# Solar-powered wooden jeep kit

**Who and why**
- Pupils from age 10 build a wooden toy jeep that runs on sunlight alone. They see light become current, and current become motion.
- We are a small school-supply maker and sell through educational dealers.

**Volume and cost**
- 5,000 kits a year.
- Our cost is at most €5 a kit, for a dealer price near €9.
- We can pay for two small dedicated tools at most. Our staff pack kits; they don't assemble them.

**Running**
- Rated 2 V and 0.4 W in full sun, to match the worksheets. No stored energy.
- At least 0.8 m/s on the level in full sun.
- Starts from rest in 60% of full sun.
- Runs straight, on smooth, hard, dry ground.

**Size and strength**
- Built, it fits a classroom shelf bay 180 mm long, 100 mm wide and 95 mm high.
- At most 150 g.
- Survives a hand pressing on the middle of the roof with 100 N.

**Building it**
- One double lesson of 90 minutes, with nothing left to dry.
- The school has a flat bench and soldering irons. Assume no other tools.
- No push of more than 60 N by hand.
- The working parts stay visible.

**Safety**
- EN 71-1.

---

**How much push the sun gives**

Everything hangs on 0.4 W, so I start there. At 2 V that is 0.2 A. I expect a car of about 130 g to need 0.04 N to keep rolling and 0.06 N to start. Both are estimates.

The cells need area. The bonnet offers about 41 × 56 mm, which at the same yield gives half the power of a 93 × 48 mm panel on the roof. Tilting that panel 30° towards the sun would lift one edge by 48 × sin 30° = 24 mm and break the 95 mm height limit. So it lies flat on the roof, and the roof is 94 mm long to carry it.

An ordinary small motor winding wants more current than the panel has. I specify a size 130 motor with a solar winding: 5.65 mN m per ampere, 5.3 ohm, and 0.026 A idle. At 0.2 A it gives 5.65 × (0.2 − 0.026) = 0.98 mN m. Straight onto a 35 mm wheel that is 0.056 N, too little to start the car, so a reduction is needed. A 4:1 pair with the same pinion would need a gear 44 mm across, larger than the wheel. A second stage would add a shaft and two more gears.

I settle on 38 teeth to 14 at module 0.75, or 2.71:1. With a tenth lost in the gears, the push is 0.98 × 2.71 × 0.9 / 17.5 = 0.137 N. At 60% sun the current is 0.12 A and the push 0.074 N, still above 0.06 N. At 0.2 A the motor turns at (2 − 0.2 × 5.3) / 0.00565 = 166 rad/s, which is a little over 1 m/s at the tyre. The large gear is 30.6 mm across and clears the floor by 2.2 mm. That suits smooth ground only.

**A shell that grips on its cut edges**

The body is eleven flat pieces: two walls, six cross panels, a roof and two motor hangers. At 5,000 kits a year, laser cutting needs no tool and leaves the tooling money for the gears. Plywood would be tougher, but the cost limit points to 3 mm MDF. In 4 mm board the wood would grow from about 75 g to 100 g and take the car past 150 g.

Glue has to dry and screws need a tool, so every board joint is a push fit. MDF varies by 0.2 mm either way in thickness, and a slot that grips on thickness would be loose on one sheet and tight on the next. I therefore let each tab grip by its ends, which are both laser-cut: typically 13.08 mm in a 13 mm notch. The roof's slots are 3.2 mm wide, so they pass the thickest board. One kerf setting then governs the main joints.

Each cross panel lies in open notches along the walls' edges, and its shoulders hold the walls 56 mm apart. The panels have square edges, so wedge-shaped gaps stay open at the nose corners. Bevels would need a second operation.

**Two millimetres of axle**

The roof's middle lies behind the car's middle, so a 100 N push puts 73 N on the rear axle, or 37 N a wheel. The tyre's centre stands up to 10 mm from the middle of the wall's thickness. In a 2 mm axle that is 366 N mm / 0.785 mm³, about 470 MPa, and hard-drawn C45 wire bears 565. A 1.5 mm axle would see about 1,100 MPa.

Axles and wheels are stock toy parts, which saves tooling. An 85 mm axle puts the wheels 88.6 mm apart over their faces; a 100 mm one would make that 103.6 mm and break the 100 mm width limit. The wheel's bore is blind, so it covers the wire's end, which helps with EN 71-1. Each axle turns in a 2.3 mm hole in the MDF. Bushes would wear better, but they are four more parts.

**Keeping the gears together**

The motor lies across the car. Two hangers drop from the roof and hold its can by the flats, which also takes the torque. I consider giving the hangers axle holes, so that one piece sets the gear centres. But then four holes in separately fitted boards must line up, and a binding axle would soon eat the 0.014 N to spare at 60% sun. So the hangers hang from the roof alone, and the centre distance runs through hanger, roof and wall.

I pay for that in the mesh. The teeth have deep roots and some backlash, and should run with the 20.15 mm centres 0.3 mm off either way. The hanger's window is 0.4 mm longer than the can, so the motor slides 0.2 mm each way as well. Small nibs in the roof's slots steady the hangers sideways, but on thin board they have clearance, and some sway remains.

Each axle has 2.2 mm of side play. The gear is 3 mm wide and wanders over 5.2 mm; the pinion is 7 mm wide and covers that.

Laser-cut MDF teeth at this module would be crumbly, so both gears are moulded in acetal, which runs dry. They use up the two tools. A stock gear would need a separate spacer, whereas mine has a 12.4 mm hub that stands on the right wall during pressing and sets the gear's place.

Their bores slide on the shaft except at three crush ribs. These yield at about 130 MPa over 3 × 0.25 × 2 = 1.5 mm². With a friction of 0.2, that caps the push at some 40 N. It also holds about 40 mN m, against a drive of 2.6.

**Order of building**

1. Push the six panels into the left wall and press the right wall on.
2. Press the pinion on the motor to its shoulder. Slide both hangers over the can, plug them into the roof, and lower this group onto the walls.
3. Lay the car on its right wall, axle holes just past the bench's edge, and stand the gear on the wall by its hub. Press a left wheel on each axle, and push the axle in by it until the wheel meets the left wall. The roof overhangs the wall by 11 mm and tilts the car on the bench, so the gear has to be steadied by hand.
4. Press the right wheels home. Slide the motor until the gears turn freely.
5. Solder the two leads to the panel's pads, drop them through the roof, tape the panel down and solder the leads to the motor. Swapping them reverses the car.

For service, the roof lifts off with panel, leads and motor together.

**Check against the brief**

- **2 V, 0.4 W, no stored energy:** met. The panel gives 2 V × 0.2 A = 0.4 W, and the car has no battery or capacitor.
- **0.8 m/s:** just over 1 m/s by calculation; to be tested with a sample motor.
- **Start in 60% sun:** 0.074 N against an estimated 0.06 N; to be tested. Shade stops the car.
- **Straight running:** both axles lie square to the body, but with 0.3 mm of play in their holes; to be tested.
- **Size:** met. It is 160 mm long and 82.5 mm high. It is 88.6 mm wide, or 90.8 mm with the axles at opposite ends of their play.
- **150 g:** met, at about 132 g: 75 g of board, 53 g of bought parts and 4 g of gears.
- **100 N on the roof:** to be tested. The axle holds. The weak place is the strip of wall between the roof's seats and the side windows. If the middle seat took a wall's whole 50 N, I estimate 30 MPa in a strip 2.5 mm deep, about what MDF bears. That leaves no margin, so I keep the tops of the windows 5 mm below the seats. With 5 mm of depth the same bending gives 30 × (2.5 / 5)² = 7.5 MPa, at the cost of a slightly smaller view inside. Before release, a built car must bear the 100 N.
- **60 N by hand:** met by calculation for the gears, at about 40 N, and the wheels, at 44 N (PP rubs harder on steel, with a friction of about 0.3). The right wall closes on six tabs at once, the roof on eight, and each hanger squeezes the motor's can; all three are to be tested. If any needs more than 60 N, its 0.08 mm of grip must be cut down.
- **90 minutes:** to be tested; nothing has to dry.
- **Bench and soldering irons only:** met for the push fits, if the tests above keep them within 60 N by hand. For the soldering, the kit must hold solder and leads already cut and stripped, which isn't specified yet.
- **Visible working parts:** met, from below and through the windows.
- **EN 71-1:** to be tested. The gears have no cover, though their tooth force is only about 0.2 N.
- **€5 and dealer price:** not costed. MDF, stock wheels and bare axle holes serve them.
- **Two tools:** met, one mould for each gear.

The leads are not clipped, so a careless bend can let one droop to the floor. A hanger needs a hole or notch to hold them, which isn't in the model yet. Bare MDF swells when wet, so this stays a dry-weather car.

design.py (build123d, millimetres) builds the pieces and their assembly, and ends with product, the parts list, where each made piece names the folder of its shop programs. Its other words: bodies: what moves as one, the first standing still; joins: how the copies of a body hold; joints: a tree, each at 0 in the pose drawn; couples: gears, screws, belts and cables; rolls: how it runs on the floor; cables: drawn only; order: each copy with the way it comes from, and how far; show: about six seconds of the product at work; along: threaded on before the wire is fixed; yearly: how many are made in a year; spec: the ratings, loads, sizes and flows of such a product; drives: what moves each axis; tolerances: datums, sizes and fits that matter, by piece.

FILE: design.py
"""Solar-powered MDF jeep kit: a push-fit board shell, a roof panel, one motor and one gear stage.

x runs from nose to tail, the left side is at -y, and the origin lies on the floor between the axles.
"""
from collections import namedtuple
from math import acos, cos, degrees, pi, radians, sin, tan

from build123d import *


# Board and its joints: each grips between two cut edges, none on the board's thickness
BOARD, BOARD_SPREAD = 3, 0.2  # MDF is sold this much thicker or thinner
GRIP = 0.08  # a tab is this much longer than its notch or slot
SLOT_W = BOARD + BOARD_SPREAD  # passes the thickest board
TAB = 13
SCORE_W, SCORE_DEPTH = 0.5, 0.3

# Running gear
WHEELBASE = 106
WHEEL_D = 35
AXLE_X, AXLE_Z = WHEELBASE / 2, WHEEL_D / 2
# 100 N on the roof's middle puts 37 N on each rear wheel, at most 10 from its wall: 470 MPa in plain wire that bears 565
AXLE_D, AXLE_L, AXLE_CHAMFER = 2, 85, 0.3
AXLE_HOLE = 2.3
SIDE_PLAY = 2.2  # of each axle, both ways together
LEAD_IN, ROOT_FILLET, DRAFT = 0.3, 0.3, 1

# Bores of wheels and gears, for 2 mm axles and the size 130 motor's shaft: the bore slides, and three crush ribs grip.
# The ribs yield (acetal at 130 MPa, PP at 65), which caps the force: a gear goes on with about 40 N and a wheel with 44 N,
# and each holds some 40 mN m, against the drive's 2.6
BORE_D, RIBS, RIB_ARC, RIB_RAMP = 2.15, 3, 15, 0.5  # each rib is 0.25 wide
RIB_GRIP = 0.08  # the ribs' crests stand on a circle this much smaller than the shaft
GEAR_RIB_L, WHEEL_RIB_L, BORE_DRAFT = 2, 3, 0.5

# Body
BODY_W = 62
INSIDE_W = BODY_W - 2 * BOARD
LENGTH, NOSE_X = 160, -83.5
TAIL_X = NOSE_X + LENGTH
SILL_Z, KNEE_Z, BELT_Z, EAVES_Z = 20, 32, 52, 76
ROOF_Z = EAVES_Z + BOARD
NOSE_LEAN, NOSE_L = 26, 23.5
BONNET_RISE, BONNET_L = 3, 44.5
SCREEN_LEAN, BACK_LEAN = 15, 10
LOBE_R, LOBE_Z = 17.5, 20.5
ROOF_NOTCH_X = (-4, 25, 58)  # middles of the gaps between a wall's four top tabs


def along(start, angle, distance):
    """The point at that distance and angle from start."""
    return start[0] + distance * cos(radians(angle)), start[1] + distance * sin(radians(angle))


def leaning(start, lean, z):
    """The point at height z on a line that leans back from start."""
    return start[0] + (z - start[1]) * tan(radians(lean)), z


KNEE = (NOSE_X, KNEE_Z)
NOSE_TOP = along(KNEE, 90 - NOSE_LEAN, NOSE_L)
COWL = along(NOSE_TOP, BONNET_RISE, BONNET_L)
BROW = leaning(COWL, SCREEN_LEAN, ROOF_Z)
BELT = (TAIL_X, BELT_Z)
CREST = leaning(BELT, -BACK_LEAN, ROOF_Z)

# A cross panel's seat on the walls' edge: the corner and angle that it is measured from, going
# nose to tail over the roof; where the panel begins and ends; the middle and length of its tab
Seat = namedtuple("Seat", "corner angle begin end tab_at tab")
BUMPER = Seat((NOSE_X, SILL_Z), 90, 0, 11.4, 5.7, 5)
NOSE = Seat(KNEE, 90 - NOSE_LEAN, 1.5, 23.2, 11.5, TAB)
BONNET = Seat(NOSE_TOP, BONNET_RISE, 3.3, 44.3, 22.3, TAB)
WINDSCREEN = Seat(COWL, 90 - SCREEN_LEAN, 0, 21, 12.3, TAB)
REAR_FRAME = Seat(BELT, BACK_LEAN - 90, -24, -1.5, -13.8, TAB)
TAILGATE = Seat(BELT, -90, 0, 32, 16, TAB)
SEATS = (BUMPER, NOSE, BONNET, WINDSCREEN, REAR_FRAME, TAILGATE)
SCREEN_W, SCREEN_H = 42, 13.3  # the opening of windscreen and rear frame
WINDSCREEN_AT, REAR_SCREEN_AT = 11.1, -13.2

# Side windows and scored lines
WINDOW_Z0, WINDOW_Z1 = 54.5, 71  # leaves 5 of wall under the roof's seats: 7.5 MPa if one seat takes 50 N
WINDOW_X0, WINDOW_X1, WINDOW_LEAN = -19.5, 69.4, 6
PILLAR = 6.2
DOOR_X = (-24.2, 10.8, 42.8)
DOOR_KNEE_Z, STEP_Z, WAIST_Z = 49.5, 27, 51.5
ARCH_Z, ARCH_TOP, ARCH_FOOT = 38.5, 17.2, 21.5  # height, and half widths
HANDLE_L, HANDLE_H, HANDLE_Z, HANDLE_AHEAD = 7, 3, 50.2, 6

# Roof
ROOF_W = 84
ROOF_X0, ROOF_X1 = BROW[0], CREST[0]
LEAD_HOLE, LEAD_HOLE_IN = 3, 5  # on the centre line, that far from each end, under the panel
LEAD_X = (ROOF_X0 + LEAD_HOLE_IN, ROOF_X1 - LEAD_HOLE_IN)

# Gears: 38 to 14, so 2.71 to 1
MODULE, PRESSURE_ANGLE, SHIFT = 0.75, 20, 0.4  # to clear the floor by 2.2
GEAR_TEETH, PINION_TEETH = 38, 14
DEDENDUM, TOOTH_THINNING, MESH_ROOM = 1.45, 0.1, 0.05  # the pair runs with its centres 0.3 off either way
CENTRES = MODULE * ((GEAR_TEETH + PINION_TEETH) / 2 + 2 * SHIFT) + MESH_ROOM
MESH_Y, GEAR_W, GEAR_HUB_D = 13, 3, 6
GEAR_Y = MESH_Y - GEAR_W / 2
GEAR_L = (INSIDE_W - SIDE_PLAY) / 2 - GEAR_Y  # the hub reaches the right wall, which backs the press and sets the gear's place
PINION_W, PINION_HUB_D, PINION_DISH_D, PINION_WEB = 7, 4.4, 6.8, 2.5  # stays in mesh over the side play
PINION_Y = MESH_Y - PINION_W / 2

# Motor: flat-sided can of size 130
MOTOR_D, MOTOR_FLATS, CAN_L, CAP_L, CAN_EDGE = 20.1, 15.1, 20, 5, 0.9
MOTOR_SHAFT_D, MOTOR_SHAFT_L, MOTOR_BUSH_PLAY = 2, 9.4, 0.04
FRONT_BOSS_D, FRONT_BOSS_H, REAR_BOSS_D, REAR_BOSS_H = 6.1, 1.6, 10, 2.2
TAG_PITCH, TAG_W, TAG_L, TAG_T, TAG_HOLE = 10, 2.4, 3, 0.4, 1.2
MOTOR_X, MOTOR_Y = AXLE_X - CENTRES, 4.7  # the can's front face
PINION_BORE_L, PINION_VENT = MOTOR_Y + MOTOR_SHAFT_L - PINION_Y, 1.2  # the shaft's end stops on a shoulder

# Motor hangers
HANGER_W, HANGER_Z0 = 32, 5.5
HANGER_Y = (-12.8, -0.8)
HANGER_TAB, HANGER_TAB_PITCH = 10, 18
NIB_R = 1  # a nib on each side of a hanger's slots steadies it against sway, and crushes on thick board
MESH_SET = 0.2  # the can slides this far each way on its flats to set the mesh: with the teeth's own 0.3 that takes up 0.5

# Wheel, a stock toy wheel: z runs outward along the axle from the end of the hub
HUB_Y = (BODY_W + SIDE_PLAY) / 2
RIM_W, FACE_D, FACE_T, RIM_WALL = 12.2, 28.6, 1.2, 0.8
BED_D, BED_Z0, BED_Z1 = 32.6, 1.6, 10.4  # the rim's barrel carries the whole tread
HUB_D, HUB_BORE_L = 4.4, AXLE_L / 2 - HUB_Y  # the axle ends on the bore's floor
SPOKES, SPOKE_W = 6, 3.2
POCKET_R0, POCKET_R1, POCKET_CORNER, POCKET_DEPTH = 5.9, 11.8, 1, 7
BOLT_R, BOLT_D, CAP_D, CAP_GROOVE, MARK_DEPTH = 4.4, 1.2, 5.2, 0.6, 0.5
TYRE_Z0, TYRE_Z1, TYRE_SHOULDER = 0.6, 11.8, 1.4
BEAD_W, BEAD_DEPTH = 0.7, 0.5  # the step in the sidewall round the face
GROOVES, GROOVE_PITCH, GROOVE_W, TREAD_DEPTH = 5, 1.6, 0.4, 0.3
SIPES, SIPE_W = 60, 0.5
MARKS, MARK_L, MARK_W, MARK_SLANT, MARK_R = 48, 1.8, 0.3, -45, 16
FRONT_CLOCK, REAR_CLOCK = 12, 30

# Solar panel, on two strips of foam tape
PANEL_L, PANEL_W, PANEL_X = 93, 48, (ROOF_X0 + ROOF_X1) / 2
BACKING_T, RESIN_T, RESIN_EDGE, RESIN_SLOPE = 1.2, 1.5, 0.2, 3.5
CELLS, CELL_PITCH, CELL_L, CELL_W, CELL_T = 10, 8.4, 7.8, 40, 0.3
RIBBON_W, RIBBON_T, PAD_D, PAD_T = 1.2, 0.1, 2.6, 0.1  # a solder pad over each lead hole
TAPE_L, TAPE_W, TAPE_T, TAPE_PITCH = 70, 12, 0.8, 24
PANEL_Z = ROOF_Z + TAPE_T
LEAD_D, LEAD_BEND, LEAD_RUN_Z, LEAD_SIDE = 1.2, 4.2, 73.8, 17  # each lead runs to the right under the roof, then drops

UP = (Align.CENTER, Align.CENTER, Align.MIN)
DOWN = (Align.CENTER, Align.CENTER, Align.MAX)


# ---------------------------------------------------------------- laser-cut board

def score_lines():
    """Arches, doors and handles on the outside of the left wall, each a list of points."""
    def arch(x):
        return [(x - ARCH_FOOT, STEP_Z), (x - ARCH_TOP, ARCH_Z), (x + ARCH_TOP, ARCH_Z), (x + ARCH_FOOT, STEP_Z)]

    def handle(x):
        corners = ((-1, -1), (1, -1), (1, 1), (-1, 1), (-1, -1))
        return [(x - HANDLE_AHEAD + i * HANDLE_L / 2, HANDLE_Z + k * HANDLE_H / 2) for i, k in corners]

    front, middle, rear = DOOR_X
    knee = (front, DOOR_KNEE_Z)
    return [
        [(NOSE_X + BOARD, STEP_Z), *arch(-AXLE_X), *arch(AXLE_X), (TAIL_X, STEP_Z)],
        [(front, STEP_Z), knee, leaning(knee, SCREEN_LEAN, ROOF_Z)],
        [(middle, ROOF_Z), (middle, STEP_Z)],
        handle(middle),
        handle(rear),
        [(rear, ROOF_Z), (rear, ARCH_Z)],
        [(rear, WAIST_Z), (TAIL_X, WAIST_Z)],
    ]


def side_windows():
    """Corners of the three side windows."""
    _, middle, rear = DOOR_X
    first, last = (WINDOW_X0, WINDOW_Z0), (WINDOW_X1, WINDOW_Z0)

    def post(x):
        return [(x, WINDOW_Z0), (x, WINDOW_Z1)]

    return [
        [leaning(first, SCREEN_LEAN, WINDOW_Z1), first, *post(middle - PILLAR / 2)],
        [*post(middle + PILLAR / 2)[::-1], *post(rear - PILLAR / 2)],
        [*post(rear + PILLAR / 2)[::-1], last, leaning(last, -WINDOW_LEAN, WINDOW_Z1)],
    ]


def make_left_wall():
    with BuildPart() as wall:
        with BuildSketch() as outline:
            Polygon((NOSE_X, SILL_Z), (TAIL_X, SILL_Z), BELT, CREST, BROW, COWL, NOSE_TOP, KNEE, align=None)
            with Locations((-AXLE_X, LOBE_Z), (AXLE_X, LOBE_Z)):
                Circle(LOBE_R)
            for seat in SEATS:
                with Locations(Location(along(seat.corner, seat.angle, seat.tab_at), seat.angle)):
                    Rectangle(seat.tab, 2 * BOARD, mode=Mode.SUBTRACT)
            with Locations(*[(x, ROOF_Z) for x in ROOF_NOTCH_X]):
                Rectangle(TAB, 2 * BOARD, mode=Mode.SUBTRACT)
            chamfer(outline.vertices().group_by(Axis.Y)[-1].sort_by(Axis.X)[1:-1], LEAD_IN)
            for corners in side_windows():
                Polygon(*corners, align=None, mode=Mode.SUBTRACT)
            with Locations((-AXLE_X, AXLE_Z), (AXLE_X, AXLE_Z)):
                Circle(AXLE_HOLE / 2, mode=Mode.SUBTRACT)
        extrude(amount=BOARD)
        with BuildSketch(Plane.XY.offset(BOARD)):
            for line in score_lines():
                for a, b in zip(line, line[1:]):
                    SlotCenterPoint((Vector(a) + Vector(b)) / 2, b, SCORE_W)
        extrude(amount=-SCORE_DEPTH, mode=Mode.SUBTRACT)
    return wall.part


def make_right_wall():
    with BuildPart() as wall:
        add(mirror(make_left_wall(), Plane.YZ, mode=Mode.PRIVATE))
    return wall.part


def cross_panel(seat, opening_at=None):
    """A panel between the walls, with a tab at each side; its outer face lies on z = 0."""
    with BuildPart() as panel:
        with BuildSketch() as outline:
            with Locations(((seat.begin + seat.end) / 2, 0)):
                Rectangle(seat.end - seat.begin, INSIDE_W)
            with Locations((seat.tab_at, 0)):
                Rectangle(seat.tab + GRIP, BODY_W)
            rows = outline.vertices().group_by(Axis.Y)
            chamfer(rows[0] + rows[-1], LEAD_IN)
            if opening_at is not None:
                with Locations((opening_at, 0)):
                    Rectangle(SCREEN_H, SCREEN_W, mode=Mode.SUBTRACT)
        extrude(amount=BOARD)
    return panel.part


def make_bumper():
    return cross_panel(BUMPER)


def make_nose_panel():
    return cross_panel(NOSE)


def make_bonnet():
    return cross_panel(BONNET)


def make_windscreen_frame():
    return cross_panel(WINDSCREEN, WINDSCREEN_AT)


def make_rear_frame():
    return cross_panel(REAR_FRAME, REAR_SCREEN_AT)


def make_tailgate():
    return cross_panel(TAILGATE)


def make_roof():
    """Every slot grips its tab by the ends. The walls stand against their slots' inner edges, in line with the cross panels' shoulders."""
    ends = [ROOF_X0 - BOARD, *[x + side * TAB / 2 for x in ROOF_NOTCH_X for side in (-1, 1)], ROOF_X1 + BOARD]
    with BuildPart() as roof:
        with BuildSketch():
            with Locations(((ROOF_X0 + ROOF_X1) / 2, 0)):
                Rectangle(ROOF_X1 - ROOF_X0, ROOF_W)
            for x0, x1 in zip(ends[::2], ends[1::2]):
                with Locations(((x0 + x1) / 2, 0)), GridLocations(0, INSIDE_W + SLOT_W, 1, 2):
                    Rectangle(x1 - x0 - GRIP, SLOT_W, mode=Mode.SUBTRACT)
            with Locations(*[(MOTOR_X, y) for y in HANGER_Y]), GridLocations(HANGER_TAB_PITCH, 0, 2, 1):
                Rectangle(HANGER_TAB, SLOT_W, mode=Mode.SUBTRACT)
                with GridLocations(0, BOARD - GRIP + 2 * NIB_R, 1, 2):
                    Circle(NIB_R)
            with Locations(*[(x, 0) for x in LEAD_X]):
                Circle(LEAD_HOLE / 2, mode=Mode.SUBTRACT)
        extrude(amount=BOARD)
    return roof.part


def make_motor_hanger():
    """Its origin lies on the motor's axis."""
    with BuildPart() as hanger:
        with BuildSketch() as outline:
            with Locations((0, (HANGER_Z0 + EAVES_Z) / 2 - AXLE_Z)):
                Rectangle(HANGER_W, EAVES_Z - HANGER_Z0)
            with Locations((0, EAVES_Z - AXLE_Z)), GridLocations(HANGER_TAB_PITCH, 0, 2, 1):
                Rectangle(HANGER_TAB + GRIP, 2 * BOARD)
            chamfer(outline.vertices().group_by(Axis.Y)[-1], LEAD_IN)
            # Grips a size 130 can by its flats; closed in, so that the pinion cannot leave the gear
            Rectangle(MOTOR_D + 2 * MESH_SET, MOTOR_FLATS - GRIP, mode=Mode.SUBTRACT)
        extrude(amount=BOARD)
    return hanger.part


# ---------------------------------------------------------------- gears

def gear_outline(teeth):
    """Involute teeth, with one of them on +x."""
    pressure, pitch = radians(PRESSURE_ANGLE), MODULE * teeth / 2
    base, tip, root = pitch * cos(pressure), pitch + MODULE * (1 + SHIFT), pitch - MODULE * (DEDENDUM - SHIFT)
    thickness = MODULE * (pi / 2 + 2 * SHIFT * tan(pressure)) - TOOTH_THINNING
    foot = max(base, root + 0.4 * MODULE)  # where the flank meets the rounded root

    def flank(r, middle, side):
        roll = acos(base / r)
        half = thickness / (2 * pitch) + tan(pressure) - pressure - tan(roll) + roll
        return along((0, 0), middle + side * degrees(half), r)

    with BuildSketch() as outline:
        with BuildLine():
            for k in range(teeth):
                middle, following = k * 360 / teeth, (k + 1) * 360 / teeth
                for side in (-1, 1):
                    Spline(*[flank(foot + (tip - foot) * i / 4, middle, side) for i in range(5)])
                RadiusArc(flank(tip, middle, -1), flank(tip, middle, 1), -tip)
                ThreePointArc(flank(foot, middle, 1), along((0, 0), (middle + following) / 2, root), flank(foot, following, -1))
        make_face()
    return outline.sketch


def ribbed_bore(shaft_d, depth, ribs_at, rib_l):
    """A sliding bore with its lead-in at z = 0, and crush ribs that rise by a ramp to begin at ribs_at."""
    wall, crest, end = BORE_D / 2, (shaft_d - RIB_GRIP) / 2, ribs_at + rib_l
    with BuildPart() as bore:
        Cylinder(wall, depth, align=UP)
        Cone(wall + LEAD_IN, wall, LEAD_IN, align=UP)
        with BuildSketch(*[Plane.XZ.rotated((0, 0, k * 360 / RIBS)) for k in range(RIBS)]):
            Polygon((wall, ribs_at - RIB_RAMP), (wall, end), (crest, end), (crest, ribs_at), align=None)
        revolve(axis=Axis.Z, revolution_arc=RIB_ARC, mode=Mode.SUBTRACT)
    return bore.part


def make_axle_gear():
    """The ribs lie under the teeth; the long hub spaces the gear from the right wall."""
    with BuildPart() as gear:
        extrude(gear_outline(GEAR_TEETH), GEAR_W)
        with BuildSketch(Plane.XY.offset(GEAR_W)):
            Circle(GEAR_HUB_D / 2)
        extrude(amount=GEAR_L - GEAR_W, taper=DRAFT)
        fillet(gear.faces().filter_by(GeomType.CONE).edges().filter_by(GeomType.CIRCLE), ROOT_FILLET)
        add(ribbed_bore(AXLE_D, GEAR_L, GEAR_W - GEAR_RIB_L, GEAR_RIB_L), mode=Mode.SUBTRACT)
        with BuildSketch(Plane.XY.offset(GEAR_W)):
            Circle(BORE_D / 2)
        extrude(amount=GEAR_L - GEAR_W, taper=-BORE_DRAFT, mode=Mode.SUBTRACT)
    return gear.part


def make_pinion():
    with BuildPart() as pinion:
        extrude(gear_outline(PINION_TEETH), PINION_W)
        with BuildSketch(Plane.XZ) as dish:
            with Locations(((PINION_DISH_D + PINION_HUB_D) / 4, PINION_W)):
                Trapezoid((PINION_DISH_D - PINION_HUB_D) / 2, PINION_W - PINION_WEB, 90 - DRAFT, rotation=180,
                          align=(Align.CENTER, Align.MIN))
            fillet(dish.vertices().group_by(Axis.Y)[0], ROOT_FILLET)
        revolve(axis=Axis.Z, mode=Mode.SUBTRACT)
        add(ribbed_bore(MOTOR_SHAFT_D, PINION_BORE_L, PINION_BORE_L - GEAR_RIB_L, GEAR_RIB_L), mode=Mode.SUBTRACT)
        Hole(PINION_VENT / 2)
    return pinion.part


# ---------------------------------------------------------------- bought units

def make_axle():
    with BuildPart() as axle:
        Cylinder(AXLE_D / 2, AXLE_L)
        chamfer(axle.edges().filter_by(GeomType.CIRCLE), AXLE_CHAMFER)
    return axle.part


def make_wheel_rim():
    """A six-spoke face on a hub and a web, in a barrel as wide as the tread."""
    hub, face, bed, back = HUB_D / 2, FACE_D / 2, BED_D / 2, RIM_W - FACE_T
    floor = RIM_W - POCKET_DEPTH
    with BuildPart() as rim:
        with BuildSketch(Plane.XZ):
            Polygon((0, 0), (hub, 0), (hub, floor - RIM_WALL), (bed - RIM_WALL, floor - RIM_WALL), (bed - RIM_WALL, BED_Z0),
                    (bed, BED_Z0), (bed, BED_Z1), (face, BED_Z1), (face, RIM_W), (0, RIM_W), align=None)
            # The six pockets run together behind the spokes
            Polygon((hub, floor), (bed - RIM_WALL, floor), (bed - RIM_WALL, BED_Z1 - RIM_WALL), (face - RIM_WALL, BED_Z1 - RIM_WALL),
                    (face - RIM_WALL, back), (hub, back), align=None, mode=Mode.SUBTRACT)
        revolve(axis=Axis.Z)
        fillet(rim.faces().sort_by(Axis.Z)[-1].edges(), ROOT_FILLET)
        with BuildSketch(Plane.XY.offset(RIM_W)) as pockets:
            Circle(POCKET_R1)
            RegularPolygon(POCKET_R0, SPOKES, major_radius=False, rotation=90, mode=Mode.SUBTRACT)
            with PolarLocations(POCKET_R1 / 2, SPOKES, 90):
                Rectangle(2 * POCKET_R1, SPOKE_W, mode=Mode.SUBTRACT)
            fillet(pockets.vertices(), POCKET_CORNER)
        extrude(amount=-FACE_T, mode=Mode.SUBTRACT)
        with BuildSketch(Plane.XY.offset(RIM_W)):  # mock hub cap and wheel bolts
            Circle(CAP_D / 2)
            Circle(CAP_D / 2 - CAP_GROOVE, mode=Mode.SUBTRACT)
            with PolarLocations(BOLT_R, SPOKES):
                Circle(BOLT_D / 2)
        extrude(amount=-MARK_DEPTH, mode=Mode.SUBTRACT)
        add(ribbed_bore(AXLE_D, HUB_BORE_L, HUB_BORE_L - WHEEL_RIB_L, WHEEL_RIB_L), mode=Mode.SUBTRACT)
    return rim.part


def make_tyre():
    """A treaded ring on the rim's barrel, with a lip at each side."""
    face, bed, tread, middle = FACE_D / 2, BED_D / 2, WHEEL_D / 2, (TYRE_Z0 + TYRE_Z1) / 2
    with BuildPart() as tyre:
        with BuildSketch(Plane.XZ) as section:
            Polygon((bed - RIM_WALL, TYRE_Z0), (tread, TYRE_Z0), (tread, TYRE_Z1), (face + BEAD_W, TYRE_Z1),
                    (face + BEAD_W, TYRE_Z1 - BEAD_DEPTH), (face, TYRE_Z1 - BEAD_DEPTH), (face, BED_Z1), (bed, BED_Z1),
                    (bed, BED_Z0), (bed - RIM_WALL, BED_Z0), align=None)
            fillet(section.vertices().group_by(Axis.X)[-1], TYRE_SHOULDER)
            with Locations((tread, middle)), GridLocations(0, GROOVE_PITCH, 1, GROOVES):
                Rectangle(2 * TREAD_DEPTH, GROOVE_W, mode=Mode.SUBTRACT)
        revolve(axis=Axis.Z)
        rows = [Location((0, 0, middle + (k - GROOVES / 2) * GROOVE_PITCH), (k + 0.5) * 180 / SIPES) for k in range(GROOVES + 1)]
        with Locations(*rows), PolarLocations(tread, SIPES):  # sipes part the tread's ribs into staggered blocks
            Box(2 * TREAD_DEPTH - 0.1, SIPE_W, GROOVE_PITCH, mode=Mode.SUBTRACT)
        with BuildSketch(Plane.XY.offset(TYRE_Z1)):  # slanted marks on the outer sidewall
            with PolarLocations(MARK_R, MARKS):
                Rectangle(MARK_L, MARK_W, rotation=MARK_SLANT)
        extrude(amount=-TREAD_DEPTH, mode=Mode.SUBTRACT)
    return tyre.part


def motor_section():
    with BuildSketch() as section:
        Circle(MOTOR_D / 2)
        Rectangle(MOTOR_D, MOTOR_FLATS, mode=Mode.INTERSECT)
    return section.sketch


def make_motor_can():
    """The front face lies on z = 0 and the shaft points to +z."""
    with BuildPart() as can:
        extrude(motor_section(), -CAN_L)
        fillet(can.faces().sort_by(Axis.Z)[-1].edges(), CAN_EDGE)
        Cylinder(FRONT_BOSS_D / 2, FRONT_BOSS_H, align=UP)
        Cylinder((MOTOR_SHAFT_D + MOTOR_BUSH_PLAY) / 2, 2 * CAN_L, mode=Mode.SUBTRACT)
    return can.part


def make_motor_cap():
    with BuildPart() as cap:
        extrude(motor_section(), -CAP_L)
        fillet(cap.faces().sort_by(Axis.Z)[0].edges(), CAN_EDGE)
        Cylinder(REAR_BOSS_D / 2, CAP_L + REAR_BOSS_H, align=DOWN)
        fillet(cap.faces().sort_by(Axis.Z)[0].edges(), CAN_EDGE / 2)
        Hole((MOTOR_SHAFT_D + MOTOR_BUSH_PLAY) / 2)
    return cap.part


def make_motor_terminal():
    with BuildPart() as tag:
        with BuildSketch():
            Rectangle(TAG_W, TAG_L - TAG_W / 2, align=(Align.CENTER, Align.MIN))
            with Locations((0, TAG_L - TAG_W / 2)):
                Circle(TAG_W / 2)
                Circle(TAG_HOLE / 2, mode=Mode.SUBTRACT)
        extrude(amount=TAG_T / 2, both=True)
    return tag.part


def make_motor_shaft():
    with BuildPart() as shaft:
        with Locations((0, 0, MOTOR_SHAFT_L)):
            Cylinder(MOTOR_SHAFT_D / 2, MOTOR_SHAFT_L + CAN_L + CAP_L + REAR_BOSS_H + 0.3, align=DOWN)
        chamfer(shaft.edges().filter_by(GeomType.CIRCLE), 0.2)
    return shaft.part


def make_panel_backing():
    with BuildPart() as backing:
        Box(PANEL_L, PANEL_W, BACKING_T, align=UP)
        fillet(backing.edges().filter_by(Axis.Z), 0.5)
    return backing.part


def make_panel_cells():
    with BuildPart() as cells:
        with GridLocations(CELL_PITCH, 0, CELLS, 1):
            Box(CELL_L, CELL_W, CELL_T, align=UP)
        Box(LEAD_X[1] - LEAD_X[0], RIBBON_W, CELL_T + RIBBON_T, align=UP)
    return cells.part


def make_panel_resin():
    """The poured coat, whose edges run down in a curve."""
    with BuildPart() as resin:
        for turn in range(0, 81, 20):
            inset = RESIN_EDGE + RESIN_SLOPE * (1 - cos(radians(turn)))
            with BuildSketch(Plane.XY.offset(RESIN_T * sin(radians(turn)) / sin(radians(80)))):
                RectangleRounded(PANEL_L - 2 * inset, PANEL_W - 2 * inset, 1.5)
        loft()
        add(make_panel_cells(), mode=Mode.SUBTRACT)
    return resin.part


def make_panel_pad():
    with BuildPart() as pad:
        Cylinder(PAD_D / 2, PAD_T, align=DOWN)
    return pad.part


def make_foam_tape():
    with BuildPart() as tape:
        Box(TAPE_L, TAPE_W, TAPE_T, align=UP)
    return tape.part


# ---------------------------------------------------------------- assembly

def seated(seat):
    """The place of a cross panel."""
    (x, z), (dx, dz) = seat.corner, along((0, 0), seat.angle, 1)
    return Plane((x, 0, z), x_dir=(dx, 0, dz), z_dir=(dz, 0, -dx)).location


def across(x, y, z, side, turn=0):
    """A place whose z points to the left (side -1) or to the right (side 1), and whose y points up."""
    return Plane((x, y, z), x_dir=(-side, 0, 0), z_dir=(0, side, 0)).location * Rot(0, 0, turn)


def lead_from_pad(x):
    """A lead's way from its pad down through the roof, to the right and down again."""
    y, z, bend = LEAD_SIDE - LEAD_BEND, LEAD_RUN_Z, LEAD_BEND
    way = [((0, PANEL_Z - PAD_T), -90),
           *[(along((bend, z + bend), angle - 90, bend), angle) for angle in (-90, -45, 0)],
           *[(along((y, z - bend), angle + 90, bend), angle) for angle in (0, -45, -90)]]
    return [["body", [x, *point], [0, *along((0, 0), angle, 1)]] for point, angle in way]


if __name__ == "__main__":
    hanger, axle, rim, tyre = make_motor_hanger(), make_axle(), make_wheel_rim(), make_tyre()
    terminal, pad, tape = make_motor_terminal(), make_panel_pad(), make_foam_tape()
    motor = across(MOTOR_X, MOTOR_Y, AXLE_Z, 1)
    tags = [motor * Location((side * TAG_PITCH / 2, -MOTOR_FLATS / 2, -CAN_L - CAP_L / 2), 180) for side in (1, -1)]
    wheels = [across(x, side * HUB_Y, AXLE_Z, side, side * clock)
              for x, clock in ((-AXLE_X, FRONT_CLOCK), (AXLE_X, REAR_CLOCK)) for side in (-1, 1)]
    assembly = Compound(children=[
        across(0, -INSIDE_W / 2, 0, -1) * make_left_wall(),  # Left wall-1
        across(0, INSIDE_W / 2, 0, 1) * make_right_wall(),  # Right wall-1
        seated(BUMPER) * make_bumper(),  # Bumper-1
        seated(NOSE) * make_nose_panel(),  # Nose panel-1
        seated(BONNET) * make_bonnet(),  # Bonnet-1
        seated(WINDSCREEN) * make_windscreen_frame(),  # Windscreen frame-1
        seated(REAR_FRAME) * make_rear_frame(),  # Rear frame-1
        seated(TAILGATE) * make_tailgate(),  # Tailgate-1
        Pos(0, 0, EAVES_Z) * make_roof(),  # Roof-1
        *[across(MOTOR_X, y + BOARD / 2, AXLE_Z, -1) * hanger for y in HANGER_Y],  # Motor hanger
        motor * make_motor_can(),  # Motor can-1
        motor * Pos(0, 0, -CAN_L) * make_motor_cap(),  # Motor cap-1
        *[place * terminal for place in tags],  # Motor terminal
        motor * make_motor_shaft(),  # Motor shaft-1
        across(MOTOR_X, PINION_Y, AXLE_Z, 1, 180 / PINION_TEETH) * make_pinion(),  # Pinion-1
        across(AXLE_X, GEAR_Y, AXLE_Z, 1) * make_axle_gear(),  # Axle gear-1
        *[across(x, 0, AXLE_Z, 1) * axle for x in (-AXLE_X, AXLE_X)],  # Axle
        *[place * rim for place in wheels],  # Wheel rim
        *[place * tyre for place in wheels],  # Tyre
        *[Pos(PANEL_X, side * TAPE_PITCH / 2, ROOF_Z) * tape for side in (-1, 1)],  # Foam tape
        Pos(PANEL_X, 0, PANEL_Z) * make_panel_backing(),  # Solar panel backing-1
        Pos(PANEL_X, 0, PANEL_Z + BACKING_T) * make_panel_cells(),  # Solar panel cells-1
        Pos(PANEL_X, 0, PANEL_Z + BACKING_T) * make_panel_resin(),  # Solar panel resin-1
        *[Pos(x, 0, PANEL_Z) * pad for x in LEAD_X],  # Solar panel pad
    ])

MOTOR = "small brushed DC solar motor 130, metal brushes, 2 V, 3100 rpm and 0.026 A idle, 2.0 mN m and 0.38 A stalled"
WHEEL = "toy wheel 35 x 12 for a 2 mm axle, six-spoke PP rim with its tyre fitted"
PANEL = "small solar panel 2 V 200 mA 0.4 W, 93 x 48 x 2.7, epoxy"
CROSS_PANELS = ["Bumper-1", "Nose panel-1", "Bonnet-1", "Windscreen frame-1", "Rear frame-1", "Tailgate-1"]
WALLS, HANGERS = ["Left wall-1", "Right wall-1"], ["Motor hanger-1", "Motor hanger-2"]
MOTOR_CASE = ["Motor can-1", "Motor cap-1", "Motor terminal-1", "Motor terminal-2"]
SOLAR_PANEL = ["Solar panel backing-1", "Solar panel cells-1", "Solar panel resin-1", "Solar panel pad-1", "Solar panel pad-2"]
BOARD_PIECES = ["Left wall", "Right wall", "Bumper", "Nose panel", "Bonnet", "Windscreen frame", "Rear frame", "Tailgate",
                "Roof", "Motor hanger"]
TAG_Y, TAG_Z = MOTOR_Y - CAN_L - (CAP_L + TAG_T) / 2, AXLE_Z - MOTOR_FLATS / 2 - TAG_L + TAG_W / 2  # the terminals' eyes

product = {
    "name": "Solar-powered MDF toy jeep kit",
    "yearly": 5000,
    "pieces": {
        **{name: {"folder": name.lower().replace(" ", "_"), "material": "MDF", "finish": "MDF"} for name in BOARD_PIECES},
        "Pinion": {"folder": "pinion", "material": "acetal (POM)", "finish": "white plastic"},
        "Axle gear": {"folder": "axle_gear", "material": "acetal (POM)", "finish": "white plastic"},
        # Axles and wheels are stock toy parts; the rim is black with a hot-foiled face
        "Axle": {"bought": "toy axle 2 x 85, plain hard-drawn steel, nickel-plated", "material": "steel C45", "finish": "nickel", "grams": 2.1},
        "Wheel rim": {"bought": WHEEL, "material": "PP", "finish": "#e6e8ee plastic", "inside": "black plastic", "grams": 1.9},
        "Tyre": {"bought": WHEEL, "material": "TPE", "finish": "black rubber", "grams": 1.7},
        "Motor can": {"bought": MOTOR, "material": "steel", "finish": "zinc steel", "grams": 14.5},
        "Motor cap": {"bought": MOTOR, "material": "PA6", "finish": "black plastic", "grams": 1.3},
        "Motor terminal": {"bought": MOTOR, "material": "brass", "finish": "brass", "grams": 0.02},
        "Motor shaft": {"bought": MOTOR, "material": "steel", "finish": "steel", "grams": 0.9},
        "Solar panel backing": {"bought": PANEL, "material": "fibreglass and epoxy", "finish": "black plastic", "grams": 9},
        "Solar panel cells": {"bought": PANEL, "material": "silicon", "finish": "#1c2236 plastic", "grams": 2},
        "Solar panel resin": {"bought": PANEL, "material": "epoxy", "finish": "clear", "grams": 6.5},
        "Solar panel pad": {"bought": PANEL, "material": "tinned copper", "finish": "tinned", "grams": 0.005},
        "Foam tape": {"bought": "double-sided foam tape 12 x 0.8, 70 long", "material": "foam", "finish": "black foam", "grams": 0.1},
    },
    "bodies": {
        "body": WALLS,
        "front axle": ["Axle-1", "Wheel rim-1", "Wheel rim-2", "Tyre-1", "Tyre-2"],
        "rear axle": ["Axle-2", "Axle gear-1", "Wheel rim-3", "Wheel rim-4", "Tyre-3", "Tyre-4"],
        "rotor": ["Motor shaft-1", "Pinion-1"],
    },
    "joins": [
        # Push-fit finger joints: each open notch squeezes its tab from two sides, not all round
        *[[panel, wall, "press"] for panel in CROSS_PANELS for wall in WALLS],
        *[[piece, "Roof-1", "press"] for piece in WALLS + HANGERS],
        *[["Motor can-1", piece, "press"] for piece in HANGERS],
        ["Pinion-1", "Motor shaft-1", "press"],
        ["Axle gear-1", "Axle-2", "press"],
        *[[f"Wheel rim-{k}", f"Axle-{(k + 1) // 2}", "press"] for k in range(1, 5)],
        # The bought panel's cells are potted on its backing in the poured resin
        *[[part, "Solar panel backing-1", "glue"] for part in ("Solar panel cells-1", "Solar panel resin-1")],
        *[[f"Foam tape-{k}", piece, "glue"] for k in (1, 2) for piece in ("Roof-1", "Solar panel backing-1")],
    ],
    "joints": [
        {"name": "front axle", "type": "hinge", "on": "body", "moves": "front axle", "at": [-AXLE_X, 0, AXLE_Z], "axis": [0, -1, 0]},
        {"name": "rear axle", "type": "hinge", "on": "body", "moves": "rear axle", "at": [AXLE_X, 0, AXLE_Z], "axis": [0, -1, 0]},
        {"name": "motor", "type": "hinge", "on": "body", "moves": "rotor", "at": [MOTOR_X, MOTOR_Y, AXLE_Z], "axis": [0, -1, 0]},
    ],
    "couples": [{"follows": "motor", "drive": "rear axle", "ratio": -GEAR_TEETH / PINION_TEETH, "between": ["Pinion-1", "Axle gear-1"]}],
    "drives": [{"joint": "rear axle", "by": ["Motor can-1", "Motor shaft-1"], "rated": 0.0024, "peak": 0.0026, "speed": 3470, "brake": False}],
    "rolls": {"along": [-1, 0, 0], "driven_by": "rear axle",
              "wheels": [["front axle", "Tyre-1", "Tyre-2"], ["rear axle", "Tyre-3", "Tyre-4"]]},
    # One rail: the panel, 2 V and 0.2 A in full sun, straight to the motor. The blue lead runs from the
    # front pad (minus) to the rear terminal, the orange one from the rear pad (plus) to the front terminal.
    # There is no driver, switch or sensor: shade stops the car.
    "cables": [
        {"d": LEAD_D, "finish": "#1565c0 plastic", "through": [
            *lead_from_pad(LEAD_X[0]),
            ["body", [-13, 11.5, 54], [0.35, -0.5, -1]],
            ["body", [5, -17, 29], [0.7, -0.6, -0.55]],
            ["body", [20, -25, 17], [0.8, -0.1, -0.6]],
            ["body", [28.5, -26, 9], [0.75, 0, -0.65]],
            ["body", [35.5, -24, 5.2], [0.65, 0.75, 0]],
            ["body", [MOTOR_X + TAG_PITCH / 2, TAG_Y, TAG_Z], [0, 0.7, 0.7]]]},
        {"d": LEAD_D, "finish": "#e8641e plastic", "through": [
            *lead_from_pad(LEAD_X[1]),
            ["body", [65.5, 9, 51], [-0.15, -0.55, -1]],
            ["body", [48.5, -19, 26], [-0.45, -0.4, -0.9]],
            ["body", [39.5, -22, 12], [-0.65, -0.1, -0.75]],
            ["body", [31.5, -22, 5.5], [-0.9, 0.4, 0]],
            ["body", [MOTOR_X - TAG_PITCH / 2, TAG_Y, TAG_Z], [-0.1, 0.65, 0.75]]]},
    ],
    "order": [
        {"put": ["Left wall-1"]},
        *[{"put": [panel], "from": [0, 1, 0], "travel": 10} for panel in CROSS_PANELS],
        {"put": ["Right wall-1"], "from": [0, 1, 0], "travel": 10},
        {"group": "roof and motor", "steps": [
            {"put": [*MOTOR_CASE, "Motor shaft-1"]},
            {"put": ["Pinion-1"], "from": [0, 1, 0], "travel": 10},  # down to its shoulder, with the shaft's rear end on the bench
            *[{"put": [hanger], "from": [0, 1, 0], "travel": 35} for hanger in HANGERS],
            {"put": ["Roof-1"], "from": [0, 0, 1], "travel": 10}]},
        {"put": ["@roof and motor"], "from": [0, 0, 1], "travel": 80},
        # The car now lies on its right wall, with the axle holes just past the bench's edge, and the gear stands on that wall by its
        # hub. Each axle is pushed in by its left wheel until this meets the left wall, which leaves the gear at its place on the axle
        {"put": ["Axle gear-1"], "path": [[3, 0, 0], [0, 0, -40]]},
        *[step for k, end in ((1, "front"), (2, "rear")) for step in (
            {"group": f"{end} axle and left wheel", "steps": [
                {"put": [f"Axle-{k}"]},
                {"put": [f"Wheel rim-{2 * k - 1}", f"Tyre-{2 * k - 1}"], "from": [0, -1, 0], "travel": 20}]},
            {"put": [f"@{end} axle and left wheel"], "from": [0, -1, 0], "travel": 90})],
        # With the left wheels on the bench, the right ones are pressed home; then the motor is slid until the gears line up and turn freely
        *[{"put": [f"Wheel rim-{k}", f"Tyre-{k}"], "from": [0, 1, 0], "travel": 20} for k in (2, 4)],
        {"put": ["Foam tape-1", "Foam tape-2"], "from": [0, 0, 1], "travel": 10},
        {"put": SOLAR_PANEL, "from": [0, 0, 1], "travel": 10},  # leads first, through the roof; then they are soldered to the motor
    ],
    # The ribs' crests are held closer than the rest of a moulding, so that every gear grips
    "tolerances": {name: {"features": [{"at": [0, 0, z - GEAR_RIB_L / 2], "d": d - RIB_GRIP, "size": [-0.04, 0.03]}]}
                   for name, d, z in (("Axle gear", AXLE_D, GEAR_W), ("Pinion", MOTOR_SHAFT_D, PINION_BORE_L))},
    "show": [{"move": {"rear axle": 360}, "seconds": 2}, {"move": {"rear axle": 1080}, "seconds": 4, "steady": True}],
    "spec": {"size": [160, 100, 80], "grams": 118, "volts": 2, "watts": 0.4, "use": "toy"},
}
